**Kick-off: disinfection robot for the rental market**

We are starting a self-driving robot that disinfects empty hospital rooms with UV-C lamps. The buyer is a rental firm. Its machines travel by van to a new hospital every few weeks, where strangers push them, beds hit them and cleaners wipe them with disinfectant. We plan 300 a year.

It must:
- give 20 W/m² at 254 nm, one metre from its axis, all round, for 2 hours on a charge, at an average draw of 1,800 W at most;
- drive at 1.5 m/s, climb 5% ramps, cross 8 mm sills, and stop from full speed within 0.8 m on a mopped floor;
- pass an 800 mm doorway and turn on the spot within a 1.3 m circle;
- stand no higher than 1.9 m and weigh no more than 160 kg;
- put its lamps out when anyone comes in, also while it drives, with no software in that path;
- detect people in its way on every side, to ISO 3691-4;
- stay upright when pushed with 200 N at 1.1 m from any side, and take a 500 N kick at ankle height.

It must fit the firm's docks. They charge 24 V batteries at 29 V and 40 A through two sprung poles, 60 mm apart and 105 mm above the floor. A full charge may take 6 hours. The firm also has 25 A cable chargers.

Technicians repair on site. They must be able to change lamps under a 2.3 m ceiling, and no battery they lift may weigh over 10 kg.

Aim for a factory cost of €15,000 and at most €60,000 for all tooling.

We have machining, sheet-metal, welding and assembly shops. Regular suppliers do casting, forging, moulding of all kinds, thermoforming, extrusion, springs, printing, plating, painting and circuit boards.

The designer's answer:

**1. Eight lamps, because six fall short**

A 180 W amalgam lamp about 1 m long turns roughly a third of its power, 60 W, into UV-C. Eight give 480 W. As a bare 1 m line source that makes 480 × (0.93 + 0.80) / 2π² = 42 W/m² at one metre. I allow half for the mast's shadow and the quartz sleeves, which leaves 21. Six lamps would leave 16. Lamps half a metre longer would need fewer, but would raise the top from 1,710 to about 2,200 mm. The eight stand on a 256 mm circle, each before a folded mirror.

Four 24 V, 40 Ah packs hold 3,840 Wh, or 2.1 hours at 1,800 W. One large pack would weigh 30 kg; each of these weighs 7.4 kg.

**2. Driven wheels in the middle, for the 1.3 m circle**

Two wheels drive, and steer by their difference in speed. With the axle in the middle, the farthest point is the front scanner's pod at 560 mm, so the robot turns in 1,120 mm. Driven wheels 305 mm further back would save two castors and the suspension, but that pod would then sweep 836 mm, a circle of 1,670 mm. So four 125 mm castors stand round the drive.

**3. Sprung arms, so that the tyres keep their grip**

On a rigid frame, an 8 mm sill under the front castors would lift the driven tyres by 4 mm. Each drive therefore sits on a steel swing arm, pivoted 175 mm ahead of the axle and 58 mm up.
- The spring, about 3.5 N/mm, is pressed from 148 to 65 mm: 290 N. Its lever of 270 to 175 makes that 447 N at the tyre. With some 55 N of the drive's weight, each tyre carries about 500 N. A spring 133 mm long would leave 420 N, too little for a short stop.
- At the foot of a 5% ramp the wheel drops 305 × 0.05 / 2 = 7.6 mm, and about 440 N remain.
- Polyurethane buffers end the travel at 10 mm each way.

**4. Motor, gearbox and brake at each wheel**

- Need: 69 N for the slope, 21 N rolling and 77 N to accelerate 140 kg at 0.55 m/s². Half of 167 N at 62.5 mm is 5.2 N m per wheel.
- Supply: 0.8 N m × 10 = 8 N m, about 6.9 after losses, and 19 at peak. The gearbox takes 30. 3,000 / 10 = 300 rpm gives 1.96 m/s at 24 V, and 1.96 × 21 / 24 = 1.72 m/s with nearly empty packs; the controller holds the robot to 1.5. A 13:1 gearbox would give 9 N m, but only 1.3 m/s at 21 V.
- Grip: with friction of 0.3, 440 N passes 8.3 N m.
- Brake: 1 N m at the motor is 10 N m at the wheel, or 160 N at the tread. Braking takes 58/175 of its own force off the tyre, so a mopped floor passes 0.3 × 500 / 1.1 = 136 N per tyre. The robot stops in 1.5² × 140 / (4 × 136) = 0.58 m.
- Bearings: two 6004s, centred 19 mm apart. The outer one carries 500 × 45.5 / 19 = 1,197 N, against a dynamic rating of over 9 kN.

Between arm and battery tub there are 83 mm. A motor, brake and encoder in line with the axle take 135 mm before any gearbox, so the motor stands upright on a right-angle gearbox.

**5. Heavy things low, and a stiff foot for the tower**

One pack lies in a tub ahead of the axle and three stand behind the axle. The chassis is a welded steel box. Pushed forward, the robot tips about castors that may stand only 267 mm ahead of the centre: 1,373 × 0.267 / 1.1 = 333 N. In this skirt the castors cannot move outwards, as they already swivel within about 5 mm of it.

The 200 N push puts 200 × 0.748 = 150 N m into the deck. That is why the deck is 6.35 mm steel; at 3 mm it would bend nine times as far. Four 25.4 mm aluminium posts carry the mast, an octagonal extrusion 200 mm across. It is hollow, for the cap's cable and warm air.

**6. Nobody in the way, nobody in the light**

One scanner in front would cost less, but it is blind when the robot backs or turns. Two 270° safety scanners on opposite corners see all round, through a slot from 180 to 210 mm above the floor.

Passive infrared sensors trip when they move themselves, so they cannot guard a driving robot. Four radars in the cap are meant to. Their contacts, a latch and two timers hold one of the two lamp contactors in; the only software is the radars' own.

**7. Covers for hire work, with simple tools**

Injection moulds for five covers of this size would exceed €60,000. Vacuum-formed ASA needs one simple tool each. UV-resistant paint protects it from the lamps. A formed rim alone would crack under a kick, so eight steel stays stand 1.5 mm behind it. At 500 N a stay sees about 132 N/mm²; its S235 yields at 235.

**8. Power and cables**

48 V would halve the current, but the docks set 24 V. The lamps' 1,700 W is 81 A at 21 V, so their leads are 35 mm² behind a 100 A fuse. An inverter feeds four twin ballasts at 230 V. A 150 A isolator parts the packs and their fuses from everything else. Motor leads hang in loops for the arms' travel, and cables pass the deck through grommets.

**Making**
- Skirt, nose, hood, fairing and cap: vacuum-formed with 3° draft, routed and painted.
- Service door: flat ASA, laser-cut and bent hot. Isolator well: printed.
- Chassis and swing arms: laser-cut S235, folded where needed, welded and powder-coated. Pin holes are reamed after welding.
- Deck, hatch and electronics tray: 6.35 mm plate, tapped, so that M4 screws need no nuts.
- Shafts, bearing housings, hubs and lamp holders: turned. The tyre is moulded onto its hub.
- Mast: extruded 6063. Reflectors: folded mirror sheet.
- Bought: castors, motors, gearboxes, brakes, encoders, packs, inverter, ballasts, lamps, scanners, radars and controllers.

**Assembly**
1. Weld and coat the chassis; bolt on the castors.
2. Build each drive on the bench and pin it in with its spring.
3. Slide in the lowest pack; fit lights, skirt and scanners.
4. Fit the isolator, switched off, then the electronics tray and the nose.
5. Screw down the loaded deck, strap in three packs and close the hatch.
6. Bolt on the mast with its lower plate. Lower the fairing over it, then fit upper plate, lamps, sleeves and radars.
7. Slide in the hood from the rear; fit the service door and cap.

**Service**

The isolator is turned off first. The service door, and a small cover behind it, open onto the fuses and plugs. With the hood, the hatch and two straps off, three packs lift straight out; with the nose and a gate off, the fourth slides out at the front. Once the cap and its upper holder are off, a lamp with its sleeve is lifted 80 mm, swung out at the foot and drawn down.

**Check**
- 20 W/m²: to be tested; 21 by estimate with new lamps. Aged ones give less, so the test must also set when they are changed.
- Two hours: met at 1,800 W with new packs, 2.1 h; missed once age and the reserve kept at shutdown for the brake release take 6% of their capacity. That reserve has yet to be set. Will the buyer take 50 Ah packs of the same size, good for a 25% loss but up to 9.3 kg each and 8.8 h by 25 A cable?
- Average 1,800 W: to be tested; about 1,780 W standing. At full speed the brakes add 24 W and rolling 21 × 1.5 = 32 W before the drives' losses, so the share of driving has to be worked out.
- 1.5 m/s: met, as even nearly empty packs allow 1.72 m/s.
- 5% ramp: met, 6.9 N m with the 10:1 gearbox against 5.2.
- 8 mm sills: the 10 mm travel suffices. From a standstill a driven wheel needs friction of 30.6 / 54.5 = 0.56 to climb one, and a mopped floor gives 0.3. There the robot must take a run-up, whose speed is to be worked out and tested.
- Stopping: 0.58 m calculated without reaction time, to be tested. Even 147 kg, with 50 Ah packs, stop in 1.5² × 147 / (4 × 136) = 0.61 m. Scanner, controller and motors then share 0.13 s, to be tested. With 420 N on each tyre the robot would need 0.68 m, and the 0.12 m left would last 0.08 s, which a scanner alone can use up. The price of the longer springs is that the body leans sooner.
- Doorway and circle: met, 650 mm of 800, or about 710 mm with the wider stance, and 1,120 mm of 1,300.
- Height and mass: met, 1,710 mm of 1,900 and 140 kg of 160, or about 147 kg with 50 Ah packs.
- Lamps out, and ISO 3691-4: to be tested. The scanners look out at 200 mm, where they only graze the standard's lying test cylinder, 200 mm across; they, their slot and the skirt's top must come lower. The radars' firmware misses "no software": they must be a type certified to protect people, and the buyer must say if that will do. Whether such a type works from a driving robot and fits the cap is to be checked.
- 200 N push: forward and backward met, about 320 N once the body leans by 2° on its springs. Sideways missed until the stance is wider: about 210 N, an estimate still to be tested, is too close to a fall. Castors, driven wheels and skirt must move out 30 mm a side, which adds 1,373 × 0.03 / 1.1 = 37 N and makes the robot 710 mm wide. A castor's plate would then cover a hood screw that is reached from below, so the base plate, the covers' fixings and the motors' leads have to be laid out anew. With the castors' wheels at worst 154 mm out, the body starts to lean at (1,373 − 2 × 500) × 0.154 / 1.1 = 52 N; at 184 mm it will be 62 N.
- 500 N kick: to be tested on the covers.
- Dock: met, contacts 60 mm apart at 105 mm. Charge within 6 h: met at the dock, 160 / 40 × 1.1 = 4.4 h switched off, about 4.7 h on; missed by 25 A cable, 160 / 25 × 1.1 = 7.0 h. Would the firm buy 40 A cable chargers, which are as quick as the dock? The inlet, its fuse and its lead must then carry 40 A. With 50 Ah packs, dock and cable would both take 200 / 40 × 1.1 = 5.5 h switched off and about 5.9 h on, to be tested.
- Lamp change: met, it needs about 1.8 m of the 2.3.
- Battery: met, 7.4 kg of 10.
- Cost and tooling: not costed. Formed covers, laser-cut plate and bought drives serve the €15,000; the €60,000 needs quotes for the forming tools, the mast's die and the tyre's mould.
- Wiping and van: not shown. Disinfectant on paint, windows and diffusers, and shaking of the lamps and sleeves, are to be tested.
- Repair on site: open, as the fairing comes off only after the lamps and upper plate. Will the buyer take that, or must it be split?

The model that follows doesn't yet have the wider stance, lower scanners, certified radars, 50 Ah packs or a 40 A charging inlet. Its release waits for the stance, the scanners, the radars, the inlet and the buyer's answers.

design.py (build123d, millimetres) builds the pieces and their assembly, and ends with product, the parts list, where each made piece names the folder of its shop programs. Its other words: bodies: what moves as one, the first standing still; joins: how the copies of a body hold; joints: a tree, each at 0 in the pose drawn; flexible: thin and springy; stops: copies that meet at the end of a range; couples: gears, screws, belts and cables; rolls: how it runs on the floor; springs: their two ends; order: each copy with the way it comes from, and how far; show: about six seconds of the product at work; along: threaded on before the wire is fixed; yearly: how many are made in a year; spec: the ratings, loads, sizes and flows of such a product; drives: what moves each axis; harnesses: wires and cables with their ends, holds and runs, cut to length. Part 1 of 4:

FILE: design.py
import functools
import itertools
import math

from build123d import *


# ---- Covers. The front is -x. Outlines are corners (u, v, radius), anticlockwise.
WALL, DRAFT = 3, 3
LEAN = math.tan(math.radians(DRAFT))
SKIRT_Z, SLOT_Z, HOOD_Z, POD_Z, TOP_Z = 54, 180, 210, 335, 1710
SKIRT_X, HOOD_X, FAIRING_X, NOSE_X = 445, 428, -420, -455
SKIRT_PLAN = [(SKIRT_X, -295, 95), (SKIRT_X, 295, 95), (-100, 325, 3000), (-330, 325, 30), (-330, -325, 30), (-100, -325, 3000)]
SKIRT_ARCH = [(-255, 30, 0), (-178, 30, 0), (-178, 142, 45), (-228, 172, 10), (-228, 200, 0), (-255, 200, 0)]
LEDGE_X, LEDGE_Y = 380, 230  # inner edge of the slot's floor
LEDGE_PLAN = [(LEDGE_X, -LEDGE_Y, 40), (LEDGE_X, LEDGE_Y, 40), (-260, LEDGE_Y, 0), (-260, -LEDGE_Y, 0)]
NOSE_PLAN = [(-330, -195, 30), (-330, 195, 30), (NOSE_X, 195, 35), (NOSE_X, -195, 35)]
NOSE_ARCH = [(-412, 30, 0), (-325, 30, 0), (-325, 200, 0), (-LEDGE_X, 200, 0), (-LEDGE_X, 170, 0), (-412, 170, 20)]
HOOD_PLAN = [(HOOD_X, -270, 40), (HOOD_X, 270, 40), (-200, 306, 30), (-200, -306, 30)]
HOOD_TOP = [(480, 543, 0), (222, 553, 400), (-260, 443, 0)]
HOOD_OPENING = [(215, -215, 200), (215, 215, 200), (-150, 215, 0), (-150, -215, 0)]  # under the collar
REAR_POD_PLAN = [(425, -200, 20), (444, 291, 62), (150, 276, 20), (150, -200, 20)]
FAIRING_PLAN = [(292, -256, 245), (292, 256, 245), (-90, 301, 1000), (FAIRING_X, 287, 205), (FAIRING_X, -287, 205), (-90, -301, 1000)]
FRONT_POD_PLAN = [(-60, -292, 20), (-60, -20, 20), (-405, -20, 20), (-514, -331, 62)]
SEAM = [(-25, 190, 0), (480, 190, 0), (480, 551, 0), (213, 551, 150), (-134, 472, 30)]
HOOD_TRIM = [(-205, 190, 0), SEAM[0], (-128, 456, 25), (-92, 492, 0), (-205, 492, 0)]
SEAM_GAP, POD_COVE = 4, 6
CREASE_Z, CREASE_TILT, BEVEL_W, BEVEL_H = 565, 8, 72, 35
CREASE = Plane.XY.offset(CREASE_Z).rotated((0, -CREASE_TILT, 0))
NECK_Z, NECK_R, NECK_SLOPE, NECK_BORE = 630, 160, 32, 304
TABLET, POCKET, POCKET_X = (104, 186, 14), (106, 188, 11), -260  # the pocket's sloping walls centre the tablet
SCALLOP_MOUTH, SCALLOP_TIP, SCALLOP_DEEP, DRAIN_W, DRAIN_FALL = 40, 28, 26, 44, 3  # finger room at the pocket's ends, and its gutter
CAP_Z, CAP_R, CAP_CREASE, CAP_BEVEL_W, CAP_BEVEL_H = 1618, 158, 56, 40, 26  # the cap's wall has draft all round
REAR_WINDOW, REAR_WINDOW_Y, REAR_WINDOW_Z = (52, 42), -40, 435
FRONT_WINDOW, FRONT_WINDOW_Z, CAMERA_PORT, LENSES = (92, 28), 280, 25, (-32, 0, 32)
SOUND_HOLE, SOUND_Y, SOUND_Z = 5, -170, 352
DOORWAY = [(-304, 236, 12), (-63, 236, 12), (-105, 344, 12), (-304, 344, 12)]  # in the fairing's right flank, before the bay's service cover
DOOR_Z, DOOR_H, DOOR_R, DOOR_TOE, DOOR_SLANT, DOOR_BENDS = 213, 155, 12, 148, 21, [(1, FAIRING_PLAN[3][2], 27), (-1, FAIRING_PLAN[2][2], 7)]  # the bends' side, radius and angle
DOOR_SCREWS, DOOR_BOSS, BOND_LINE = [(x, z) for x in (-250, -130) for z in (225, 356)], (14, 9), 0.15
WINDOW_R, PANE_LAP, PANE_T = 6, 7, 2
PANEL_HOLE, SONAR_HOLE = 22.5, 18.5  # IEC 60947-5-1 hole for 22 mm buttons; M18 sensor
BUTTON_Y, BUTTON_UP = 65, 0.3  # the red stop stands on the fairing's top bevel at the left
BLOCK, CAP_BLOCK, BLOCK_DEEP, BLOCK_SCREW = (40, 20), (18, 12), 22, 14  # bonded fixing blocks
BOSS_D, INSERT_D, INSERT_L, ACCESS_D = 20, 5.6, 8, 9

# ---- Chassis
CASTOR_X, CASTOR_Y, CASTOR_H, CASTOR_TRAIL, CASTOR_PLATE, CASTOR_HOLES = 305, 192, 155, 38, (100, 85, 3), (80, 60)
PAD_T, BASE_T, SHEET_T, THIN_T, PLATE_T, BEND_R = 7.94, 4.76, 3.04, 1.9, 6.35, 3
WELD_GAP = 0.4
UNDER_Z = CASTOR_H + PAD_T
BASE_Z = UNDER_Z + BASE_T
BASE_X, BASE_Y = 378, 236
BAY_X, BAY_Y, BAY_CORNER, BAY_FLANGE = 372, 222, 69, 29
BAY_PLAN = [(sx * x, sy * y, 0) for sx, sy in ((1, 1), (-1, 1), (-1, -1), (1, -1)) for x, y in ((BAY_X, BAY_Y - BAY_CORNER), (BAY_X - BAY_CORNER, BAY_Y))[:: sx * sy]]
DECK_Z = 352
BAY_H = DECK_Z - PLATE_T - BASE_Z
TUB_L, TUB_W, TUB_Z, PACK_STOP = 660, 160, 48, (140, 30)
GATE_FOOT, GATE_DROP, GATE_SCREWS = 52, 60, [(-342, -50), (-342, 50)]
TUB_OPENING, MOTOR_OPENING = (-285, 55, 150), (96, 70)
AIR_SLOTS_X, AIR_SLOT_PITCH = 244, 16
SOFFIT_Z, SOFFIT_INSET, SOFFIT_PLAY = 211, 7, 0.15
SOFFIT_PLAN = [HOOD_PLAN[0], (HOOD_X, -100, 0), REAR_POD_PLAN[1], (200, 279, 0), (-90, 298, 0), FAIRING_PLAN[3], (FAIRING_X, -63, 0), FRONT_POD_PLAN[3], (-90, -295, 0)]
SKIRT_BOSSES = [(x, s * 256) for x in (-165, 95, 235) for s in (-1, 1)] + [(398, -100), (398, 100)]
NOSE_BOSSES = [(-396, -70), (-396, 70)]
STAY_GAP, STAY_FOOT, STAY_TOE, SIDE_STAYS, END_STAY_Y = 1.5, (-125, -89), (62, 100), (-145, 140), 88
HATCH_X, HATCH_GAP = 66, 1
DECK_SCREWS, HATCH_SCREWS = ([(x, s * (BAY_Y - 18)) for x in xs for s in (-1, 1)] for xs in ((-280, -80, 50), (90, 280)))
SERVICE_AT, SERVICE_OPENING, SERVICE_COVER, SERVICE_HOLES = (-190, 287), (186, 86), (216, 102), (202, 0)
BRIDGE_X, BRIDGE_Y, BRIDGE_W, BRIDGE_H, BRIDGE_TOE = 342, 125, 44, 186, 26
BRIDGE_SCREWS = [(BRIDGE_X, s * (BRIDGE_Y + 16)) for s in (-1, 1)]
TRAY_PLAN = [(-58, -188, 5), (-58, 188, 5), (-328, 188, 8), (-328, -188, 8)]
TRAY_SCREWS = [(x, s * 108) for x in (-68, -168) for s in (-1, 1)]
TRAY_Z = BASE_Z + PLATE_T
GROMMET_HOLE, DECK_GROMMETS = 36, [(-118, -170), (-88, -131), (-90, 167)]
BASE_GROMMET_HOLE, BASE_GROMMETS, WALL_GROMMET_HOLE = 28, [(-350, -115), (-350, 115), (350, 0)], 22
LIGHT_Z, LIGHT_DEEP, LIGHT_H, LIGHT_T, LIGHT_SCREW_DROP = 187, 46, 12, 1.5, 12
SIDE_LIGHT_L, SIDE_LIGHT_X, END_LIGHT_L, LIGHT_SCREW_END, LIGHT_FEED_END = 530, 34, 290, 25, 50
SCANNER_R, SCANNER_BACK, SCANNER_Z, SCANNER_H, SCANNER_HEAD_H, SCANNER_STANDOFF = 50, 54, 169, 152, 47, 50
SCANNER_HOLES, SCANNER_LEAD = [(y, z) for y in (-30, 30) for z in (235, 305)], (28, 270)
SCANNER_XY = (BAY_X - BAY_CORNER / 2 + SCANNER_BACK / math.sqrt(2), BAY_Y - BAY_CORNER / 2 + SCANNER_BACK / math.sqrt(2))
SCANNER_CUT_R = 46
CAMERA_HOLES, CAMERA_STANDOFF, REAR_CAMERA_HOLES, REAR_CAMERA_X = 45, 10, 30, 370
CAMERA_FOOT = [(REAR_CAMERA_X - 22, REAR_WINDOW_Y + y) for y in (-15, 15)]

# ---- Drives. Turned pieces have z along the axle, from the swing arm's outer face.
WHEEL_D, WHEEL_W, TRACK, HUB_D, HUB_DISH_D = 125, 32, 445, 107, 92
AXLE_Z = WHEEL_D / 2
ARM_FACE_Y, ARM_T = 171, PAD_T
ARM_Y = ARM_FACE_Y - ARM_T / 2
PIVOT_X, PIVOT_Z, STOP_X, STOP_Z, SWING = -175, 58, -80, 80, 3.3  # 10 mm each way at the wheel; braking takes a third of its force off the tyre's load
SPRING_X, SPRING_FOOT_Z, SPRING_D, SPRING_WIRE, SPRING_COILS, SPRING_FREE, SEAT_T = 95, 90, 40, 3.5, 9, 148, 4
SPRING_L = UNDER_Z - SPRING_FOOT_Z - 2 * SEAT_T
ARM_OUTLINE = [(-195, 38, 18), (-75, 50, 40), (-32, 27, 15), (32, 27, 15), (65, 60, 30), (120, 70, 6), (120, SPRING_FOOT_Z, 2), (65, SPRING_FOOT_Z, 20), (32, 100, 20), (-88, 112, 40), (-195, 75, 18)]
HANGER_OUTLINE = [(-191, 42, 14), (-155, 42, 30), (-62, 64, 14), (-62, UNDER_Z, 0), (-175, UNDER_Z, 0), (-191, 75, 30)]
PIN_SHIM = (18, 12.1, 1.5)  # DIN 988; picked from 0 to 3 thick to suit the welded hangers
HANGER_GAP, PIN_D, PIN_PLAY, TUBE_D, TUBE_L, BUSH_D, BUSH_L, BUFFER_D = 44, 12, 0.05, 22, 41.2, 14, 12, 20
BEARING = (20, 42, 12)  # 6004
PILOT_D, PILOT_L, HOUSING_D, HOUSING_L, HOUSING_PCD, SPACER_L = 46, 3, 69, 42, 58, 7
BEARING_END = 2 * BEARING[2] + SPACER_L
SEAL, SEAL_LEAD_IN = (25, 42, 7), (22.5, 3.5)  # DIN 3760
BORE_GROOVE = (44.5, 1.85)  # DIN 472
STUB_D, STUB_END, HUB_SEAT_D, HUB_SEAT_Z = 14, -42, 17, 50
HUB_END = TRACK / 2 - ARM_FACE_Y + WHEEL_W / 2
KEY_W, KEY_SINK, KEY_RISE = 5, 3, 2.3  # DIN 6885
KEYS = [(STUB_D, -27, 20), (HUB_SEAT_D, 58.5, 14)]  # shaft diameter, middle, length
HUB_WASHER_D, LOCK_WASHER = 28, (11.8, 6.1, 1.6)  # DIN 127 B
GEARBOX, MOTOR_D, MOTOR_Z, MOTOR_L, MOTOR_PCD, RATIO = (64, 60), 60, 135, 90, 70, 10
MOTOR_Y = ARM_FACE_Y - ARM_T - GEARBOX[1] / 2
BRAKE_D, BRAKE_L, BRAKE_PCD, ENCODER_BASE = 56, 29, 48, 4

# ---- Electrics
PACK, PACK_PLAY, PACK_X, TUB_PACK_X, FOAM_GAP = (255, 110, 150), 2, 72, -45, 4
PACK_NOTCH, PACK_GRIP, TUB_PAD_XS = (60, 76, 26), (56, 90, 28), (80, 200)
STRAP_XS, STRAP_W, STRAP_Y, STRAP_SCREW_Y = (152, 245), 30, 1.5 * PACK[1] + PACK_PLAY + SHEET_T, 182
STRAP_PAD, TUB_PAD, SIDE_PAD, PAD_R = (STRAP_W, 316, 6), (160, 30, 10), (28, 12, 3), 3  # all pads are squeezed by a third; they are faced with slick PE film
LEAD_PAD, LEAD_PAD_X = (130, 146, 10), 95
PLUGS = {"Micro-Fit 2x1": (6.9, 3.9, 6), "Micro-Fit 2x2": (6.9, 6.9, 6), "Micro-Fit 2x4": (12.9, 6.9, 6), "Micro-Fit 2x5": (15.9, 6.9, 6), "Mini-Fit 2x2": (9.6, 9.6, 9), "XT90": (21, 10, 10), "MR60": (19, 8, 8),
         "SB50": (35.5, 16, 15), "RJ45": (13.5, 13, 13), "USB-A": (16, 8, 12), "USB-C": (12, 6.5, 6.5), "pluggable 5.08 3": (15.3, 15, 8), "M12 8": (15, 15, 9)}
# Cased units: size, and the sockets in the lid (x, y, plug)
COMPUTER = (110, 110, 42), {"supply": (-38, 40, "Micro-Fit 2x2"), "drive": (38, 40, "Micro-Fit 2x1"), "safety": (0, 40, "RJ45"), "router": (38, -15, "RJ45"), "front": (-38, 0, "USB-A"), "rear": (10, -40, "USB-A")}
MOTOR_CONTROLLER = (70, 100, 28), {"supply": (-19, 0, "XT90"), "bus": (-24, -25, "Micro-Fit 2x1"), "enable": (-24, 25, "Micro-Fit 2x2"),
                                   **{f"{name} {side}": (x, way * 38, plug) for side, way in (("left", -1), ("right", 1)) for name, x, plug in (("phases", 20, "MR60"), ("encoder", -4, "Micro-Fit 2x4"))}}
SAFETY_CONTROLLER = (76, 70, 40), {"supply": (-25, 21, "Micro-Fit 2x5"), "net": (-26, -20, "RJ45"), "front": (2, -21, "M12 8"), "rear": (26, 21, "M12 8"), "stop": (2, 22, "Micro-Fit 2x2"), "sonar": (28, -20, "Micro-Fit 2x2"),
                                   "left": (-12, 2, "Micro-Fit 2x2"), "right": (10, 2, "Micro-Fit 2x2")}
ROUTER = (84, 60, 25), {"net": (-25, 0, "RJ45")}
INVERTER = (190, 390, 70), {"mains": (37, 130, "pluggable 5.08 3"), "remote": (75, 90, "Micro-Fit 2x1")}
BALLAST = (150, 52, 110), {"a": (-58, 0, "Mini-Fit 2x2"), "b": (58, 0, "Mini-Fit 2x2"), "mains in": (-32, 0, "pluggable 5.08 3"), "mains out": (-6, 0, "pluggable 5.08 3"), "fault": (22, 0, "Micro-Fit 2x1")}
FUSE_BLOCK = (90, 200, 32), {}
PRECHARGE = (28, 16, 16), {}
RADAR, RADAR_HOLES, RADAR_LEAD = (40, 35, 16), 24, 14
RADAR_R, RADAR_TILT, RADAR_UP, RADAR_NOTCH = 113, 30, 12, (108, 44)  # the bracket's bend, the look downward, the radar's middle up the flange; the notch's root and width
RADAR_BRACKET, RADAR_FOOT = (27, 21, 36), [(-17, -10), (-17, 10)]  # foot, flange, width
FOOT_L, FOOT_T, FOOT_SPREAD, SOCKET_H, POLE_H, BARRIER = 12, 2, 250, 2, 6, (2, 20, 16)
FUSE_POLES = {"pack 1": ((33, -10), (33, 10)), "pack 2": ((33, -90), (33, -70)), "pack 3": ((33, -50), (33, -30)), "pack 4": ((33, 30), (33, 50)),
              "isolator": ((33, 70), (33, 90)), "lamps": ((-11, -86), (-33, -86)), "drives": ((-30, -10), (-30, 10)), "platform": ((-30, 62), (-10, 62))}
FUSE_POLE_LIST = [pole for pair in FUSE_POLES.values() for pole in pair]
INVERTER_POLES = ((47, -178), (57, -140), (75, 165))  # plus, minus, earth
CONTACTOR_D, CONTACTOR_H, CONTACTOR_POLE, CONTACTOR_EAR, CONTACTORS = 46, 66, 12, 30, [(-43, -160), (12, -160)]
LINK_W, LINK_T = 16, 3.04
ISOLATOR_XZ, ISOLATOR_FLANGE, ISOLATOR_HOLES, ISOLATOR_D, ISOLATOR_DEEP, ISOLATOR_POLES = (100, 285), (72, 72, 5), (56, 56), 58, 22, [(0, -14), (0, 14)]
KNOB_D, WELL_BORE, WELL_GAP = 48, 88, 2
TRAY_UNITS = {"Computer": (COMPUTER, [(-250, -122)]), "Motor controller": (MOTOR_CONTROLLER, [(-221, 0)]), "Safety controller": (SAFETY_CONTROLLER, [(-112, 152)]), "Fuse block": (FUSE_BLOCK, [(-116, 0)])}
DECK_UNITS = {"Inverter": (INVERTER, [(-247, 0)]), "Ballast": (BALLAST, [(-25, (k - 1.5) * 55) for k in range(4)]), "Precharge resistor": (PRECHARGE, [(14, -209)])}
HATCH_UNITS = {"Router": (ROUTER, [(135, -105)])}
BOARD_T, BOARD_R, BOARD_HOLE, BOARD_EDGE, STANDOFF_H = 1.6, 3, 3.2, 5, 10
POWER_BOARD, POWER_BOARD_AT = (150, 120), (-250, 120)
LAMP_BOARD, LAMP_BOARD_AT = (160, 120), (200, 0)
CAP_BOARD = (80, 80)
FAN_S, FAN_T, FAN_PITCH, FAN_BORE, FILTER_T, GUARD_T, FANS = 120, 25, 105, 115.6, 4, 1.6, [(255, -130), (255, 130)]
EARTH_AT, BOND_AT, TOWER_BOND_R = (-124, 112), (0, 122), 82
DOCK_Z, DOCK_PITCH, DOCK_BLOCK, CONTACT_D = 105, 60, (110, 48, 6), 30
GASKET_T, GASKET_FITTED = 1.5, 1.2  # they seal the nose's fittings, and take up its uneven formed wall

# ---- Tower
LAMPS, LAMP_R, LAMP_D, SLEEVE_D, SLEEVE_BORE, CLIP_Z = 8, 128, 19, 28, 25, 855
LAMP_BASE_L, LAMP_PIN, LAMP_PIN_GRID = 33.3, (2.4, 7.2), (7.9, 6.3)  # G10q four-pin base
POST_D, POST_L, POST_R, POST_TAP = 25.4, 270.5, 136, 18
LOWER_PLATE_D, UPPER_PLATE_D, LAMP_PLATE_T, PLATE_BORE = 299, 296, 9.53, 120  # the fairing's neck passes the upper plate and seats on the lower one's rim
MAST_AF, MAST_WALL, MAST_RIB, MAST_L, PORT_R, PORT_TAP = 200, 2.5, (5, 8), 993, 101, 18
LOWER_PLATE_Z = DECK_Z + POST_L
MAST_Z = LOWER_PLATE_Z + LAMP_PLATE_T
UPPER_FACE_Z = MAST_Z + MAST_L + LAMP_PLATE_T
BETWEEN = 180 / LAMPS
REFLECTOR_T, REFLECTOR_BACK, REFLECTOR_WING, REFLECTOR_FOLD, REFLECTOR_GAP = 0.76, 44, 25, 25, 1
REFLECTOR_SCREWS = (25, CLIP_Z - round(MAST_Z), MAST_L - 25)
HOLDER_D, HOLDER_THREAD, HOLDER_PITCH, HOLDER_BORE, SOCKET_THREAD = 38, 33, 1.5, 28.4, 24
LOWER_HOLDER, UPPER_HOLDER = (26, 10), (16, 14)  # length of the head, depth of the sleeve's seat
LOWER_COLLAR, UPPER_COLLAR = 45, 33  # the holders' bright collars round the ends of the glass
RELIEF_D, RELIEF_W, RING_GROOVE_D, RING_GROOVE_W, RING_Z, CUSHION_T, CUSHION_BORE = 30.8, 2.5, 31.2, 2.65, -3.5, 2, 21
SLEEVE_L, LAMP_L, SOCKET_IN, SOCKET_OUT = 1027, 1030, 14, 14
WAVE_SPRING = (27.5, 22.5, 5)  # as fitted; 9 free and 2 solid, so it takes up 2.5 either way

UP, DOWN = (0, 0, 1), (0, 0, -1)
STANDING = (Align.CENTER, Align.CENTER, Align.MIN)
HANGING = (Align.CENTER, Align.CENTER, Align.MAX)
CLEAR = {3: 3.4, 4: 4.5, 5: 5.5, 6: 6.6, 8: 9}


# ---- Sketch and feature helpers
def on(point, normal=UP, x_dir=None):
    """The place on a face at point, with z along the face's normal."""
    if x_dir is None:
        x_dir = (1, 0, 0) if abs(Vector(normal).normalized().Z) > 0.999 else Vector(UP).cross(Vector(normal))
    return Plane(point, x_dir, normal).location


def level(points, z, normal=UP):
    return [on((x, y, z), normal) for x, y in points]


def ring(radius, count, start=0.0):
    return [(radius * math.cos(a), radius * math.sin(a)) for a in (math.radians(start + 360 * k / count) for k in range(count))]


def grid(dx, dy, at=(0, 0)):
    return [(at[0] + sx * dx / 2, at[1] + sy * dy / 2) for sx in (-1, 1) for sy in ((-1, 1) if dy else (0,))]


def board_holes(size, at=(0, 0)):
    return grid(size[0] - 2 * BOARD_EDGE, size[1] - 2 * BOARD_EDGE, at)


def feet(unit, at=(0, 0)):
    length, width, _ = unit[0]
    return grid(length + FOOT_L, min(width - 30, FOOT_SPREAD) if width > 75 else 0, at)


def outline(corners, inset=0.0):
    """A face from anticlockwise corners (u, v, radius), with its sides moved in by inset."""
    edges, ends = [], []
    for before, here, after in zip(corners[-1:] + corners[:-1], corners, corners[1:] + corners[:1]):
        point = Vector(here[:2])
        come, go = (point - Vector(before[:2])).normalized(), (Vector(after[:2]) - point).normalized()
        turn = math.atan2(come.cross(go).Z, come.dot(go))
        inward = Vector(UP).cross(come + go).normalized()
        point += inward * (inset / math.cos(turn / 2))
        radius = here[2] and here[2] - math.copysign(1, turn) * inset
        reach = radius * abs(math.tan(turn / 2))
        ends.append((point - come * reach, point + go * reach))
        if radius:
            crown = point + inward * math.copysign(radius / math.cos(turn / 2) - radius, turn)
            edges.append(Edge.make_three_point_arc(ends[-1][0], crown, ends[-1][1]))
    edges += [Edge.make_line(a[1], b[0]) for a, b in zip(ends, ends[1:] + ends[:1]) if (a[1] - b[0]).length > 1e-6]
    face = Face(Wire(edges))
    return face if face.normal_at().Z > 0 else -face


def folded(points, thickness, radius=BEND_R):
    """The section of a folded sheet that lies to the left of the line through the points."""
    line = [Vector(p) for p in points]
    ways = [(b - a).normalized() for a, b in zip(line, line[1:])]
    near, far = [], []
    for point, come, go in zip(line, ways[:1] + ways, ways + ways[-1:]):
        turn = math.atan2(come.cross(go).Z, come.dot(go))
        other = point + Vector(UP).cross(come + go).normalized() * (thickness / math.cos(turn / 2))
        bent = abs(turn) > 1e-6
        near.append((point.X, point.Y, bent * (radius + thickness * (turn > 0))))
        far.append((other.X, other.Y, bent * (radius + thickness * (turn < 0))))
    return outline(near + far[::-1])


def spin(profile, mode=Mode.ADD):
    """Revolves a profile of (diameter, z) about z."""
    revolve(Plane.XZ * outline([(d / 2, z, 0) for d, z in profile]), Axis.Z, mode=mode)


def rod(d, z0, z1, mode=Mode.ADD):
    with Locations((0, 0, min(z0, z1))):
        Cylinder(d / 2, abs(z1 - z0), align=STANDING, mode=mode)


def bores(d, depth, places):
    with Locations(*places):
        Cylinder(d / 2, depth, align=HANGING, mode=Mode.SUBTRACT)


def circles(d, points):
    with Locations(*points):
        Circle(d / 2, mode=Mode.SUBTRACT)


def blind_taps(d, pitch, depth, places):
    """Tapped holes, drilled three pitches deeper and ending in the drill's point."""
    core = round(d - pitch + 0.01, 1)
    bores(d, depth, places)
    bores(core, depth + 3 * pitch, places)
    with Locations(*[at * Pos(0, 0, -depth - 3 * pitch) for at in places]):
        Cone(0, core / 2, 0.3 * core, align=HANGING, mode=Mode.SUBTRACT)


def socket(place, plug):
    """A shrouded socket that stands on a face."""
    wide, high, deep = PLUGS[plug]
    with Locations(place * Pos(0, 0, SOCKET_H)):
        for more, length, mode in ((3, SOCKET_H + 1, Mode.ADD), (0.4, deep + 0.2, Mode.SUBTRACT)):
            if plug.startswith("M12"):
                Cylinder((wide + more) / 2, length, align=HANGING, mode=mode)
            else:
                Box(wide + more, high + more, length, align=HANGING, mode=mode)
        with Locations((0, 0, -1)):  # contacts
            Box(wide / 2, 1, deep, align=HANGING)


def on_wall(plan, side, foot, z, x=None, y=None):
    """The place on a drafted cover's outside, on the side that starts at that corner of its plan."""
    a, b = Vector(plan[side][:2]), Vector(plan[(side + 1) % len(plan)][:2])
    out = (b - a).normalized().cross(Vector(UP))
    point = a + (b - a) * ((x - a.X) / (b.X - a.X) if y is None else (y - a.Y) / (b.Y - a.Y))
    return on(point - out * ((z - foot) * LEAN) + Vector(0, 0, z), out + Vector(0, 0, LEAN))


def on_right_flank(x, z):
    """The place on the fairing's curved right flank."""
    edge = next(e for e in outline(FAIRING_PLAN, (z - HOOD_Z) * LEAN).edges() if (e @ 0.5).Y > 0 and ((e @ 0).X - x) * ((e @ 1).X - x) < 0)
    centre, across_x = edge.arc_center, (x - edge.arc_center.X) / edge.radius
    out = Vector(across_x, math.sqrt(1 - across_x ** 2))
    return on(centre + out * edge.radius + Vector(0, 0, z), out + Vector(0, 0, LEAN))


def on_bevel(side, **where):
    """A button's place on the fairing's top bevel."""
    crease = Plane(on_wall(FAIRING_PLAN, side, HOOD_Z - CREASE_Z, 0, **where))
    out = Vector(crease.z_dir.X, crease.z_dir.Y).normalized()
    return CREASE.location * on(crease.origin + (Vector(0, 0, BEVEL_H) - out * BEVEL_W) * BUTTON_UP, out * BEVEL_H + Vector(0, 0, BEVEL_W))


def block_at(plan, side, **where):
    """A fixing block stands on the soffit against the cover's inside, with its x pointing out."""
    face = Plane(on_wall(plan, side, HOOD_Z, SOFFIT_Z + SHEET_T, **where))
    out = Vector(face.z_dir.X, face.z_dir.Y).normalized()
    return on(face.origin - out * (WALL + BLOCK_SCREW), UP, out)


# ---- Places that several pieces share
HOOD_BLOCKS = [block_at(HOOD_PLAN, 3, x=30), block_at(HOOD_PLAN, 3, x=320), block_at(HOOD_PLAN, 1, x=30), block_at(HOOD_PLAN, 0, y=-155), block_at(REAR_POD_PLAN, 0, y=155)]
FAIRING_BLOCKS = [block_at(FAIRING_PLAN, 2, x=-196), block_at(FRONT_POD_PLAN, 2, y=-200), block_at(FRONT_POD_PLAN, 3, x=-200)]
COVER_SCREWS = [(at.position.X, at.position.Y) for at in HOOD_BLOCKS + FAIRING_BLOCKS]
ACCESS_AT = level([p for p in COVER_SCREWS if p[0] > SKIRT_ARCH[3][0]], SLOT_Z)
REAR_WINDOW_AT = on_wall(HOOD_PLAN, 0, HOOD_Z, REAR_WINDOW_Z, y=REAR_WINDOW_Y)
FRONT_WINDOW_AT = on_wall(FAIRING_PLAN, 3, HOOD_Z, FRONT_WINDOW_Z, y=0)
CAMERA_PORTS_AT = [FRONT_WINDOW_AT * Pos(x, 0) for x in LENSES]
SOUND_AT = on_wall(HOOD_PLAN, 0, HOOD_Z, SOUND_Z, y=SOUND_Y)
FLANK = outline(FAIRING_PLAN).edges().filter_by(GeomType.LINE).sort_by(Axis.Y)[-1]
DOOR_AT = on_wall(FAIRING_PLAN, 2, HOOD_Z, DOOR_Z, x=FLANK.center().X)
DOOR_SCREWS_AT = [on_right_flank(x, z) for x, z in DOOR_SCREWS]
STOP_AT, START_AT = (on_bevel(3, y=s * BUTTON_Y) for s in (-1, 1))
POCKET_AT = CREASE.location * Pos(POCKET_X, 0, BEVEL_H - POCKET[2])
INLET_AT = on_wall(SKIRT_PLAN, 0, SKIRT_Z, 149, y=-184)
SONAR_AT = on_wall(SKIRT_PLAN, 0, SKIRT_Z, 149, y=0)
POWER_AT = on_wall(NOSE_PLAN, 2, SKIRT_Z, 148, y=-135)
RELEASE_AT = on_bevel(2, x=-196)  # under the hand that pushes the robot
ISOLATOR_AT = on((ISOLATOR_XZ[0], BAY_Y, ISOLATOR_XZ[1]), (0, 1, 0))
DOCK_AT = on_wall(NOSE_PLAN, 2, SKIRT_Z, DOCK_Z, y=0)
CONTACTS_AT = [DOCK_AT * Pos(x, y) for x, y in grid(DOCK_PITCH, 0)]
SCANNERS_AT = [Pos(*SCANNER_XY) * Rot(0, 0, 45), Rot(0, 0, 180) * Pos(*SCANNER_XY) * Rot(0, 0, 45) * Pos(SCANNER_STANDOFF, 0)]
SIDE_LIGHTS_AT = {side: on((SIDE_LIGHT_X, side * BAY_Y, LIGHT_Z), (0, side, 0)) for side in (-1, 1)}
END_LIGHTS_AT = {end: on((end * BAY_X, 0, LIGHT_Z), (end, 0, 0)) for end in (-1, 1)}
STAYS_AT = [on_wall(SKIRT_PLAN, side, SKIRT_Z, SKIRT_Z, x=x) for x, sides in zip(SIDE_STAYS, ((2, 4), (1, 5))) for side in sides]
STAYS_AT += [on_wall(plan, side, SKIRT_Z, SKIRT_Z, y=s * END_STAY_Y) for plan, side in ((SKIRT_PLAN, 0), (NOSE_PLAN, 2)) for s in (-1, 1)]
SERVICE_COVERS_AT = {side: on((SERVICE_AT[0], side * BAY_Y, SERVICE_AT[1]), (0, side, 0)) for side in (-1, 1)}
POSTS = [ring(POST_R, LAMPS, BETWEEN)[k] for k in (1, 3, 4, 6)]  # clear of the battery hatch
TOWER_BOND = ring(TOWER_BOND_R, 1, BETWEEN)
LAMPS_AT = [Rot(0, 0, 360 * k / LAMPS) * Pos(LAMP_R, 0) for k in range(LAMPS)]
RADAR_BRACKETS_AT = [Rot(0, 0, BETWEEN + 90 * k) * Pos(RADAR_R, 0, UPPER_FACE_Z) for k in range(4)]  # at the upper plate's rim, between the holders
RADAR_SEAT = Rot(0, RADAR_TILT, 0) * on((0, 0, RADAR_UP), (1, 0, 0))
RADAR_TAPS = level(grid(RADAR_HOLES, 0), 0, DOWN)
RADAR_FEET = [tuple((at * Pos(*foot)).position)[:2] for at in RADAR_BRACKETS_AT for foot in RADAR_FOOT]


def light_screws(length):
    return [Pos(k * (length / 2 - LIGHT_SCREW_END), -LIGHT_SCREW_DROP, LIGHT_T) for k in (-1, 0, 1)]


def scanner_back(points):
    return [on((-SCANNER_BACK, y, z), (-1, 0, 0)) for y, z in points]


# ---- The skin. inset gives the inside of a cover, and below carries it on past its rim.
def drafted(plan, foot, top, edge, inset, below):
    """A body that leans in from its plan at the height foot, with a rounded top edge."""
    with BuildPart() as body:
        loft([Plane.XY.offset(z) * outline(plan, inset + (z - foot) * LEAN) for z in (foot - below, top - inset)], ruled=True)
        if edge:
            fillet(body.edges().group_by(Axis.Z)[-1], edge - inset)
    return body.part


def across(corners, mode, inset=0.0):
    """Draws a side view (x, z, radius) through the whole width."""
    extrude(Plane.XZ.offset(-400) * outline(corners, inset), 800, mode=mode)


def blended(body, pod, inset):
    """The body with a scanner's pod, and a cove where the two meet."""
    with BuildPart() as both:
        add(body)
        add(pod)
        fillet([e for e in both.edges(Select.NEW) if e.center().Z > HOOD_Z + 1], POD_COVE + inset)
    return both.part


def skirt_body(inset=0, below=0):
    return drafted(SKIRT_PLAN, SKIRT_Z, SLOT_Z, 9, inset, below)


def nose_body(inset=0, below=0):
    return drafted(NOSE_PLAN, SKIRT_Z, SLOT_Z, 9, inset, below)


@functools.cache
def hood_body(inset=0, below=0):
    with BuildPart() as body:
        add(drafted(HOOD_PLAN, HOOD_Z, 580, 0, inset, below))
        across([(-260, 100, 0), (480, 100, 0), *HOOD_TOP], Mode.INTERSECT, inset)
        top = [f for f in body.faces() if f.normal_at().Z > 0.9]
        fillet([e for f in top for e in f.edges() if sum(e.is_same(o) for g in top for o in g.edges()) == 1], 10 - inset)
    return blended(body.part, drafted(REAR_POD_PLAN, HOOD_Z, POD_Z, 9, inset, below), inset)


@functools.cache
def fairing_body(inset=0, below=0):
    at_crease = (CREASE_Z - HOOD_Z) * LEAN + inset * math.hypot(BEVEL_W, BEVEL_H) / BEVEL_H
    slope = math.radians(NECK_SLOPE)
    neck_r, neck_z = NECK_R - inset / math.cos(slope) + inset * math.tan(slope), NECK_Z - inset
    x, y = POCKET[0] / 2, POCKET[1] / 2
    half = [(x, y, 12), (SCALLOP_MOUTH / 2, y, 14), (SCALLOP_TIP / 2, y + SCALLOP_DEEP, 12), (-SCALLOP_TIP / 2, y + SCALLOP_DEEP, 12), (-SCALLOP_MOUTH / 2, y, 14), (-x, y, 12)]
    pocket = half + [(-u, -v, radius) for u, v, radius in half]
    gutter = POCKET_AT * Pos(-25, 0) * Rot(0, -DRAIN_FALL, 0) * (Plane.YZ * outline([(0, -3, 8), (DRAIN_W / 2, 18, 0), (-DRAIN_W / 2, 18, 0)], -inset))
    with BuildPart() as crown:
        loft([CREASE.offset(h) * outline(FAIRING_PLAN, at_crease + h * BEVEL_W / BEVEL_H) for h in (-50, BEVEL_H - inset)], ruled=True)
        extrude(crown.faces().sort_by(SortBy.AREA)[-1], 450, dir=DOWN)
    with BuildPart() as body:
        add(drafted(FAIRING_PLAN, HOOD_Z, 660, 0, inset, below))
        add(crown.part, mode=Mode.INTERSECT)
        heights = lambda e: [CREASE.to_local_coords(e @ t).Z for t in (0, 0.5, 1)]
        fillet([e for e in body.edges() if min(heights(e)) > BEVEL_H - inset - 1], 40 - inset)
        fillet([e for e in body.edges() if max(map(abs, heights(e))) < 8], 9 - inset)
        revolve(Plane.XZ * outline([(0, neck_z - 90, 0), (neck_r + 90 * math.tan(slope), neck_z - 90, 0), (neck_r, neck_z, 8 - inset), (0, neck_z, 0)]), Axis.Z)
        loft([POCKET_AT * Pos(0, 0, h) * outline(pocket, -inset - h / 4) for h in (-inset, POCKET[2] + 1)], ruled=True, mode=Mode.SUBTRACT)  # tablet pocket
        for height, radius in ((POCKET[2] - inset, 6 - inset), (-inset, 5 + inset)):
            rim = lambda p: abs(p.Z - height) < 0.01 and abs(p.X) < x + 7 and abs(p.Y) < y + SCALLOP_DEEP + 7
            fillet([e for e in body.edges() if all(rim(Plane(POCKET_AT).to_local_coords(e @ t)) for t in (0, 1))], radius)
        extrude(gutter, -POCKET[0], mode=Mode.SUBTRACT)
        fillet(body.edges(Select.NEW), 5 - inset)
    return blended(body.part, drafted(FRONT_POD_PLAN, HOOD_Z, POD_Z, 11, inset, below), inset)


@functools.cache
def cap_body(inset=0, below=0):
    tilted = Plane.XY.offset(CAP_Z + CAP_CREASE).rotated((0, -CREASE_TILT, 0))
    crease_r = CAP_R - CAP_CREASE * LEAN
    bevel = [(-inset, -150, 0), (crease_r + CAP_BEVEL_W, -150, 0), (crease_r + CAP_BEVEL_W, -CAP_BEVEL_H, 0), (crease_r - 3 * CAP_BEVEL_W, 3 * CAP_BEVEL_H, 0), (-inset, 3 * CAP_BEVEL_H, 0)]
    with BuildPart() as body:
        with Locations((0, 0, CAP_Z - below)):
            Cone(CAP_R - inset + below * LEAN, CAP_R - inset - 120 * LEAN, 120 + below, align=STANDING)
        revolve(Plane(tilted.origin, tilted.x_dir, -tilted.y_dir) * outline(bevel, inset), Axis(tilted.origin, tilted.z_dir), mode=Mode.INTERSECT)
        split(bisect_by=Plane.XY.offset(TOP_Z - 6 - inset).rotated((0, -DRAFT, 0)), keep=Keep.BOTTOM)
        fillet([e for e in body.edges() if e.length > 300 and CAP_Z + 20 < e.bounding_box().center().Z < TOP_Z - 20], 14 - inset)
        fillet(body.faces().filter_by(GeomType.PLANE).sort_by(Axis.Z)[-1].edges(), 40 - inset)
    return body.part


def window_opening(place, size):
    """A window's outline, square to the robot's length."""
    corners = [(x * size[0] / 2, y * size[1] / 2, WINDOW_R) for x, y in ((1, -1), (1, 1), (-1, 1), (-1, -1))]
    return on(place.position, (1, 0, 0)) * outline(corners)


# ---- Covers
def make_skirt():
    with BuildPart() as skirt:
        add(skirt_body())
        add(skirt_body(WALL, 5), mode=Mode.SUBTRACT)
        across(SKIRT_ARCH, Mode.SUBTRACT)
        split(bisect_by=Plane.YZ.offset(SKIRT_ARCH[0][0] + 1))
        extrude(Plane.XY.offset(SLOT_Z - 10) * outline(LEDGE_PLAN), 20, mode=Mode.SUBTRACT)
        bores(2 * SCANNER_CUT_R, 10, level([SCANNER_XY], SLOT_Z + 1))
        bores(ACCESS_D, WALL, ACCESS_AT)  # a driver reaches the covers' screws from below
        bores(PANEL_HOLE, 10, [INLET_AT * Pos(0, 0, 1)])
        bores(SONAR_HOLE, 10, [SONAR_AT * Pos(0, 0, 1)])
    return skirt.part


def make_nose():
    with BuildPart() as nose:
        add(nose_body())
        add(nose_body(WALL, 5), mode=Mode.SUBTRACT)
        across(NOSE_ARCH, Mode.SUBTRACT)
        bores(PANEL_HOLE, 10, [POWER_AT * Pos(0, 0, 1)])
        bores(CLEAR[6], 10, [at * Pos(0, 0, 1) for at in CONTACTS_AT])
    return nose.part


def make_hood():
    with BuildPart() as hood:
        add(hood_body())
        add(hood_body(WALL, 5), mode=Mode.SUBTRACT)
        across(HOOD_TRIM, Mode.SUBTRACT)
        extrude(Plane.XY.offset(440) * outline(HOOD_OPENING), 150, mode=Mode.SUBTRACT)
        extrude(window_opening(REAR_WINDOW_AT, REAR_WINDOW), 10, both=True, mode=Mode.SUBTRACT)
        bores(SOUND_HOLE, 10, [SOUND_AT * Pos(0, 0, 1)])
        with Locations(ISOLATOR_AT):  # the mouth of the isolator's well
            rod(WELL_BORE, 0, 100, Mode.SUBTRACT)
    return hood.part


def make_fairing():
    with BuildPart() as fairing:
        add(fairing_body())
        add(fairing_body(WALL, 5), mode=Mode.SUBTRACT)
        across(SEAM, Mode.SUBTRACT, -SEAM_GAP)
        bores(NECK_BORE, 10, [Pos(0, 0, NECK_Z + 1)])
        bores(CAMERA_PORT, 10, [at * Pos(0, 0, 1) for at in CAMERA_PORTS_AT])
        bores(PANEL_HOLE, 10, [at * Pos(0, 0, 1) for at in (STOP_AT, START_AT, RELEASE_AT, POCKET_AT)])
        extrude(Plane.XZ * outline(DOORWAY), -400, mode=Mode.SUBTRACT)
        bores(CLEAR[4], 10, [at * Pos(0, 0, 1) for at in DOOR_SCREWS_AT])
    return fairing.part


def make_service_door():
    """Laps over the doorway; behind it and the bay's right cover lie the fuses and the platform's plugs."""
    with BuildPart() as door:
        Box(FLANK.length, DOOR_H, WALL, align=(Align.CENTER, Align.MIN, Align.MIN))
        for side, radius, angle in DOOR_BENDS:
            x = side * FLANK.length / 2
            revolve(door.faces().filter_by(Axis.X).sort_by_distance((x, DOOR_H / 2, 0))[0], Axis((x, 0, -radius), (0, side, 0)), angle)
        split(bisect_by=Plane((-DOOR_TOE, 0, 0), z_dir=Vector(1, 0).rotate(Axis.Z, -DOOR_SLANT)))
        corners = door.edges().filter_by(lambda edge: edge.length < 2 * WALL and abs(edge.center().X) > FLANK.length)
        fillet(corners, DOOR_R)
        bores(CLEAR[4], 10, [DOOR_AT.inverse() * at * Pos(0, 0, WALL + 1) for at in DOOR_SCREWS_AT])
    return door.part


def make_isolator_well():
    """Leads from the hood's opening to the sunk knob, and stops short of the hood, which slides past it."""
    hood = ISOLATOR_AT.inverse() * on_wall(HOOD_PLAN, 1, HOOD_Z, ISOLATOR_XZ[1], x=ISOLATOR_XZ[0])
    floor = ISOLATOR_FLANGE[2]
    with BuildPart() as well:
        rod(WELL_BORE + 2 * WALL, floor, 100)
        rod(WELL_BORE, floor + WALL, 100, Mode.SUBTRACT)
        rod(KNOB_D + 2, floor, floor + WALL, Mode.SUBTRACT)
        bores(CLEAR[4], WALL, level(grid(*ISOLATOR_HOLES), floor + WALL))
        split(bisect_by=Plane(hood).offset(-WALL - WELL_GAP), keep=Keep.BOTTOM)
    return well.part


def make_cap():
    with BuildPart() as cap:
        add(cap_body())
        add(cap_body(WALL, 5), mode=Mode.SUBTRACT)
    return cap.part


def block_section(height):
    """Bevelled to the covers' draft; the screw is at x = 0."""
    return [(BLOCK_SCREW - BLOCK_DEEP, 0), (BLOCK_SCREW, 0), (BLOCK_SCREW - height * LEAN, height), (BLOCK_SCREW - BLOCK_DEEP, height)]


def fixing_block(length, height):
    with BuildPart() as block:
        with BuildSketch(Plane.XZ):
            Polygon(*block_section(height), align=None)
        extrude(amount=length / 2, both=True)
        Hole(INSERT_D / 2)
    return block.part


def make_cover_block():
    return fixing_block(*BLOCK)


def make_cap_block():
    return fixing_block(*CAP_BLOCK)


def sleeve(outside, bore, length):
    with BuildPart() as tube:
        with BuildSketch():
            Circle(outside / 2)
            Circle(bore / 2, mode=Mode.SUBTRACT)
        extrude(amount=length)
    return tube.part


def slab(length, width, thickness, radius, d=0, holes=()):
    with BuildPart() as plate:
        with BuildSketch():
            RectangleRounded(length, width, radius)
            if holes:
                circles(d, holes)
        extrude(amount=thickness)
    return plate.part


def make_skirt_boss():
    return sleeve(BOSS_D, INSERT_D, SLOT_Z - WALL - BASE_Z)


def make_door_boss():
    return sleeve(DOOR_BOSS[0], INSERT_D, DOOR_BOSS[1])


def make_rear_window():
    return slab(REAR_WINDOW[0] + 2 * PANE_LAP, REAR_WINDOW[1] + 2 * PANE_LAP, PANE_T, WINDOW_R)


def make_front_window():
    return slab(FRONT_WINDOW[0] + 2 * PANE_LAP, FRONT_WINDOW[1] + 2 * PANE_LAP, PANE_T, WINDOW_R)


def diffuser_section():
    """A hollow fin below the scan plane, open to the wall, with a screw flange hanging down: (height, depth)."""
    half = LIGHT_H / 2
    return folded([(half, 0), (half - 1, LIGHT_DEEP), (-half, LIGHT_DEEP), (-half, LIGHT_T), (-LIGHT_SCREW_DROP - 6, LIGHT_T)], LIGHT_T, 1)


def diffuser(length):
    with BuildPart() as fin:
        extrude(Plane.YZ * diffuser_section(), length / 2, both=True)
        bores(CLEAR[3], LIGHT_T, light_screws(length))
    return fin.part


def make_side_diffuser():
    return diffuser(SIDE_LIGHT_L)


def make_end_diffuser():
    return diffuser(END_LIGHT_L)


def make_dock_block():
    return slab(*DOCK_BLOCK, 12, CLEAR[6], grid(DOCK_PITCH, 0))


def make_dock_gasket():
    return slab(*DOCK_BLOCK[:2], GASKET_T, 12, CLEAR[6], grid(DOCK_PITCH, 0))


DOCK_CONTACT = [(4.6, -26), (6, -25.3), (6, 0), (CONTACT_D, 0), (CONTACT_D, 3), (CONTACT_D - 2, 4)]


def make_dock_contact():
    with BuildPart() as contact:
        spin([(0, DOCK_CONTACT[0][1]), *DOCK_CONTACT, (0, DOCK_CONTACT[-1][1])])
    return contact.part


# ---- Chassis
def make_base_plate():
    with BuildPart() as plate:
        with BuildSketch():
            RectangleRounded(2 * BASE_X, 2 * BASE_Y, 20)
            for x, y in SKIRT_BOSSES + NOSE_BOSSES:  # ears for the skirt and the nose
                with Locations((x - math.copysign(15, x), y) if abs(x) > BASE_X else (x, y - math.copysign(15, y))):
                    SlotOverall(54, 24, rotation=0 if abs(x) > BASE_X else 90)
            with Locations(((TUB_OPENING[0] + TUB_OPENING[1]) / 2, 0)):
                RectangleRounded(TUB_OPENING[1] - TUB_OPENING[0], TUB_OPENING[2], 5, mode=Mode.SUBTRACT)
            with Locations((0, -MOTOR_Y), (0, MOTOR_Y)):
                RectangleRounded(*MOTOR_OPENING, 6, mode=Mode.SUBTRACT)
            circles(CLEAR[4] + 1, SKIRT_BOSSES + NOSE_BOSSES)
            circles(CLEAR[8], [p for at in grid(2 * CASTOR_X, 2 * CASTOR_Y) for p in grid(*CASTOR_HOLES, at)])
            circles(4, TRAY_SCREWS + GATE_SCREWS + [(x, s * STRAP_SCREW_Y) for x in STRAP_XS for s in (-1, 1)])
            circles(BASE_GROMMET_HOLE, BASE_GROMMETS)
        extrude(amount=BASE_T)
    return plate.part


def make_castor_pad():
    return slab(CASTOR_PLATE[0] + 4, CASTOR_PLATE[1], PAD_T, 8, 8, grid(*CASTOR_HOLES))


def make_battery_tub():
    half, high = TUB_W / 2, UNDER_Z - TUB_Z
    with BuildPart() as tub:
        extrude(Plane.YZ * folded([(-half, high), (-half, 0), (half, 0), (half, high)], SHEET_T), TUB_L / 2, both=True)
        with BuildSketch():  # cooling air comes in through the floor, behind the loop of the pack's lead
            with Locations((AIR_SLOTS_X, 0)):
                with GridLocations(AIR_SLOT_PITCH, 80, 10, 2):
                    SlotOverall(44, 8, rotation=90)
        extrude(amount=SHEET_T, mode=Mode.SUBTRACT)
    return tub.part


def make_battery_stop():
    return slab(*PACK_STOP, SHEET_T, 2)


GATE_X = TUB_PACK_X - PACK[0] - PACK_PLAY


def make_battery_gate():
    """With the nose unplugged and this gate off, the lowest pack is drawn out at the front by its grip."""
    with BuildPart() as gate:
        extrude(Plane.XZ * folded([(0, -GATE_DROP), (0, 0), (-GATE_FOOT, 0)], SHEET_T), PACK_STOP[0] / 2, both=True)
        bores(CLEAR[4], SHEET_T, level([(x - GATE_X, y) for x, y in GATE_SCREWS], 0))
    return gate.part


def make_cover_stay():
    """Backs the skirt or the nose against a kick; x = 0 is the outside of the cover's rim."""
    toe = [(-WALL - STAY_GAP - (z - SKIRT_Z) * LEAN, z, 5) for z in STAY_TOE]
    with BuildPart() as stay:
        with BuildSketch(Plane.XZ):
            add(outline([(STAY_FOOT[0], UNDER_Z, 0), (-30, STAY_TOE[0], 5), *toe, (STAY_FOOT[1], UNDER_Z, 0)]))
        extrude(amount=SHEET_T / 2, both=True)
    return stay.part

def make_service_cover():
    return slab(*SERVICE_COVER, THIN_T, 6, CLEAR[3], grid(*SERVICE_HOLES))


def side_wall():
    light, service = (Pos(0, -BAY_Y, -BASE_Z) * at[1] for at in (SIDE_LIGHTS_AT, SERVICE_COVERS_AT))
    with BuildPart() as wall:
        extrude(Plane.YZ * folded([(0, 0), (0, BAY_H), (-BAY_FLANGE, BAY_H)], SHEET_T), BAY_X - BAY_CORNER - 2.5, both=True)
        bores(8.7, SHEET_T, level([(x, y - BAY_Y) for x, y in DECK_SCREWS + HATCH_SCREWS if y > 0], BAY_H))  # clinch nuts
        bores(3, 10, [light * at for at in light_screws(SIDE_LIGHT_L)])
        bores(13, 10, [light * Pos(SIDE_LIGHT_L / 2 - LIGHT_FEED_END, 0)])
        with BuildSketch(Plane(service)):  # fuses, plugs and the platform's electronics are reached here
            RectangleRounded(*SERVICE_OPENING, 10)
            with Locations(*grid(*SERVICE_HOLES)):
                Circle(1.5)
        extrude(amount=-SHEET_T, mode=Mode.SUBTRACT)
    return wall.part


def make_left_wall():
    with BuildPart() as wall:
        add(side_wall())
        mirror(about=Plane.XZ, mode=Mode.REPLACE)
    return wall.part


def make_right_wall():
    isolator = Pos(0, -BAY_Y, -BASE_Z) * ISOLATOR_AT
    with BuildPart() as wall:
        add(side_wall())
        bores(ISOLATOR_D + 1, SHEET_T, [isolator])
        bores(4, SHEET_T, [isolator * Pos(x, y) for x, y in grid(*ISOLATOR_HOLES)])
    return wall.part


def make_rear_wall():
    here, flat = Pos(-BAY_X, 0, -BASE_Z), BAY_Y - BAY_CORNER
    inside = Pos(0, 0, 5)
    with BuildPart() as wall:
        extrude(folded([(-BAY_CORNER, -BAY_Y), (0, -flat), (0, flat), (-BAY_CORNER, BAY_Y)], SHEET_T), BAY_H)
        bores(3, 10, [here * END_LIGHTS_AT[1] * at for at in light_screws(END_LIGHT_L)])
        bores(13, 10, [here * END_LIGHTS_AT[1] * Pos(END_LIGHT_L / 2 - LIGHT_FEED_END, 0)])
        bores(CLEAR[5], 10, [here * SCANNERS_AT[0] * at * inside for at in scanner_back(SCANNER_HOLES)])
        bores(WALL_GROMMET_HOLE, 10, [here * SCANNERS_AT[0] * at * inside for at in scanner_back([SCANNER_LEAD])])
    return wall.part


def make_front_wall():
    camera = on((0, 0, FRONT_WINDOW_Z - BASE_Z), (1, 0, 0))
    with BuildPart() as wall:
        add(make_rear_wall())
        bores(CLEAR[3], 10, [camera * Pos(x, y) for x, y in grid(CAMERA_HOLES, 0)])
        bores(WALL_GROMMET_HOLE, 10, [camera])
    return wall.part


def make_soffit():
    with BuildPart() as soffit:
        with BuildSketch():
            add(outline(SOFFIT_PLAN, SOFFIT_INSET))
            add(outline(BAY_PLAN, -SOFFIT_PLAY), mode=Mode.SUBTRACT)  # it holds the tacked walls square while they are welded
            circles(2 * SCANNER_R - 3, [(at.position.X, at.position.Y) for at in SCANNERS_AT])
            circles(CLEAR[4] + 1, COVER_SCREWS)
        extrude(amount=SHEET_T)
    return soffit.part


def make_hanger():
    with BuildPart() as hanger:
        with BuildSketch(Plane.XZ):
            add(outline(HANGER_OUTLINE))
            circles(PIN_D, [(PIVOT_X, PIVOT_Z), (STOP_X, STOP_Z)])
        extrude(amount=PLATE_T / 2, both=True)
    return hanger.part


def make_battery_tray():
    half = PACK[0] / 2 + THIN_T + PACK_PLAY
    with BuildPart() as tray:
        extrude(Plane.XZ * folded([(-half, 22), (-half, 0), (half, 0), (half, 22)], THIN_T), 1.5 * PACK[1] - 2, both=True)
    return tray.part


def hoop(half, top, toe, width, screw_y):
    with BuildPart() as strap:
        extrude(Plane.YZ * folded([(toe, SHEET_T), (half, SHEET_T), (half, top), (-half, top), (-half, SHEET_T), (-toe, SHEET_T)], SHEET_T), width / 2, both=True)
        bores(CLEAR[4], SHEET_T, level([(0, -screw_y), (0, screw_y)], SHEET_T))
    return strap.part


def make_battery_strap():
    return hoop(STRAP_Y, THIN_T + PACK[2] + FOAM_GAP + SHEET_T, STRAP_SCREW_Y + 9, STRAP_W, STRAP_SCREW_Y)


def make_hood_bridge():
    """Takes a hand that leans on the hood's flat top."""
    return hoop(BRIDGE_Y, BRIDGE_H, BRIDGE_Y + BRIDGE_TOE, BRIDGE_W, BRIDGE_SCREWS[1][1])


def make_strap_pad():
    return slab(*STRAP_PAD, PAD_R)


def make_side_pad():
    return slab(*SIDE_PAD, PAD_R)


def make_tub_pad():
    return slab(*TUB_PAD, PAD_R)


def make_lead_pad():
    return slab(*LEAD_PAD, PAD_R)


def make_electronics_tray():
    with BuildPart() as tray:
        with BuildSketch():
            add(outline(TRAY_PLAN))
            circles(CLEAR[4], TRAY_SCREWS)
            circles(4, [p for unit, places in TRAY_UNITS.values() for at in places for p in feet(unit, at)])
            circles(3, board_holes(POWER_BOARD, POWER_BOARD_AT))
        extrude(amount=PLATE_T)
    return tray.part


def deck_outline(end, edge):
    """The front (-1) or the rear (1) of the bay's plan, up to x = edge."""
    return outline([(x if x * end > 0 else edge, y, 6) for x, y, _ in BAY_PLAN if x * end > 0 or abs(y) == BAY_Y])


def make_deck():
    with BuildPart() as deck:
        with BuildSketch():
            add(deck_outline(-1, HATCH_X))
            circles(CLEAR[6], DECK_SCREWS)
            circles(CLEAR[8], POSTS)
            circles(GROMMET_HOLE, DECK_GROMMETS)
            circles(4, [p for unit, places in DECK_UNITS.values() for at in places for p in feet(unit, at)])
            circles(4, [(x, y + s * CONTACTOR_EAR) for x, y in CONTACTORS for s in (-1, 1)] + [EARTH_AT, BOND_AT])
        extrude(amount=PLATE_T)
    return deck.part


def make_hatch():
    """The rear of the deck; it lifts off with the fans, and the three packs lift straight out while the tower stands."""
    with BuildPart() as hatch:
        with BuildSketch():
            add(deck_outline(1, HATCH_X + HATCH_GAP))
            circles(CLEAR[6], HATCH_SCREWS)
            circles(FAN_BORE, FANS)
            circles(4, [p for at in FANS for p in grid(FAN_PITCH, FAN_PITCH, at)] + CAMERA_FOOT + BRIDGE_SCREWS)
            circles(4, [p for unit, places in HATCH_UNITS.values() for at in places for p in feet(unit, at)])
            circles(3, board_holes(LAMP_BOARD, LAMP_BOARD_AT))
        extrude(amount=PLATE_T)
    return hatch.part


def make_camera_bracket():
    face = on((0, 0, REAR_WINDOW_Z - DECK_Z), (1, 0, 0))
    with BuildPart() as bracket:
        extrude(Plane.XZ * folded([(-32, 0), (0, 0), (0, REAR_WINDOW_Z - DECK_Z + 20)], THIN_T), 24, both=True)
        bores(CLEAR[4], THIN_T, level([(x - REAR_CAMERA_X, y - REAR_WINDOW_Y) for x, y in CAMERA_FOOT], THIN_T))
        bores(CLEAR[3], THIN_T, [face * Pos(x, y) for x, y in grid(REAR_CAMERA_HOLES, 0)])
        bores(20, THIN_T, [face])
    return bracket.part


def make_contactor_link():
    span = CONTACTORS[1][0] - CONTACTORS[0][0] - 2 * CONTACTOR_POLE
    return slab(span + 18, LINK_W, LINK_T, 3, CLEAR[6], grid(span, 0))


def make_power_board():
    return slab(*POWER_BOARD, BOARD_T, BOARD_R, BOARD_HOLE, board_holes(POWER_BOARD))


def make_lamp_board():
    return slab(*LAMP_BOARD, BOARD_T, BOARD_R, BOARD_HOLE, board_holes(LAMP_BOARD))


def make_cap_board():
    return slab(*CAP_BOARD, BOARD_T, BOARD_R, BOARD_HOLE, board_holes(CAP_BOARD))


# ---- Suspension and wheels
def make_swing_arm():
    lever = Vector(STOP_X - PIVOT_X, STOP_Z - PIVOT_Z)
    with BuildPart() as arm:
        with BuildSketch(Plane.XZ):
            add(outline(ARM_OUTLINE))
            circles(TUBE_D + WELD_GAP, [(PIVOT_X, PIVOT_Z)])
            circles(PILOT_D, [(0, AXLE_Z)])
            circles(CLEAR[5], [(x, AXLE_Z + z) for x, z in ring(HOUSING_PCD / 2, 4, 45)])
            with Locations((STOP_X, STOP_Z)):  # the buffer meets the ends of this slot
                SlotOverall(BUFFER_D + 2 * lever.length * math.sin(math.radians(SWING)), BUFFER_D + 2, rotation=90 + lever.get_angle(Vector(1, 0)), mode=Mode.SUBTRACT)
        extrude(amount=ARM_T / 2, both=True)
    return arm.part


PIVOT_TUBE_OUTSIDE = [(TUBE_D - 1, TUBE_L), (TUBE_D, TUBE_L - 0.5), (TUBE_D, 0)]


def make_pivot_tube():
    with BuildPart() as tube:
        spin([(BUSH_D, TUBE_L), *PIVOT_TUBE_OUTSIDE, (BUSH_D, 0)])
    return tube.part


HANGER_SPAN = HANGER_GAP + 2 * PLATE_T
PIN_GRIP = HANGER_SPAN + PIN_SHIM[2] + 0.3
PIN_GROOVE = (11.5, 1.1)  # DIN 471
PIVOT_PIN = [(PIN_D - 2, PIN_GRIP + 4), (PIN_D - PIN_PLAY, PIN_GRIP + 3), (PIN_D - PIN_PLAY, 0), (17, 0), (17, -3)]


def groove(d, outside, z, width):
    spin([(d, z), (outside, z), (outside, z + width), (d, z + width)], Mode.SUBTRACT)
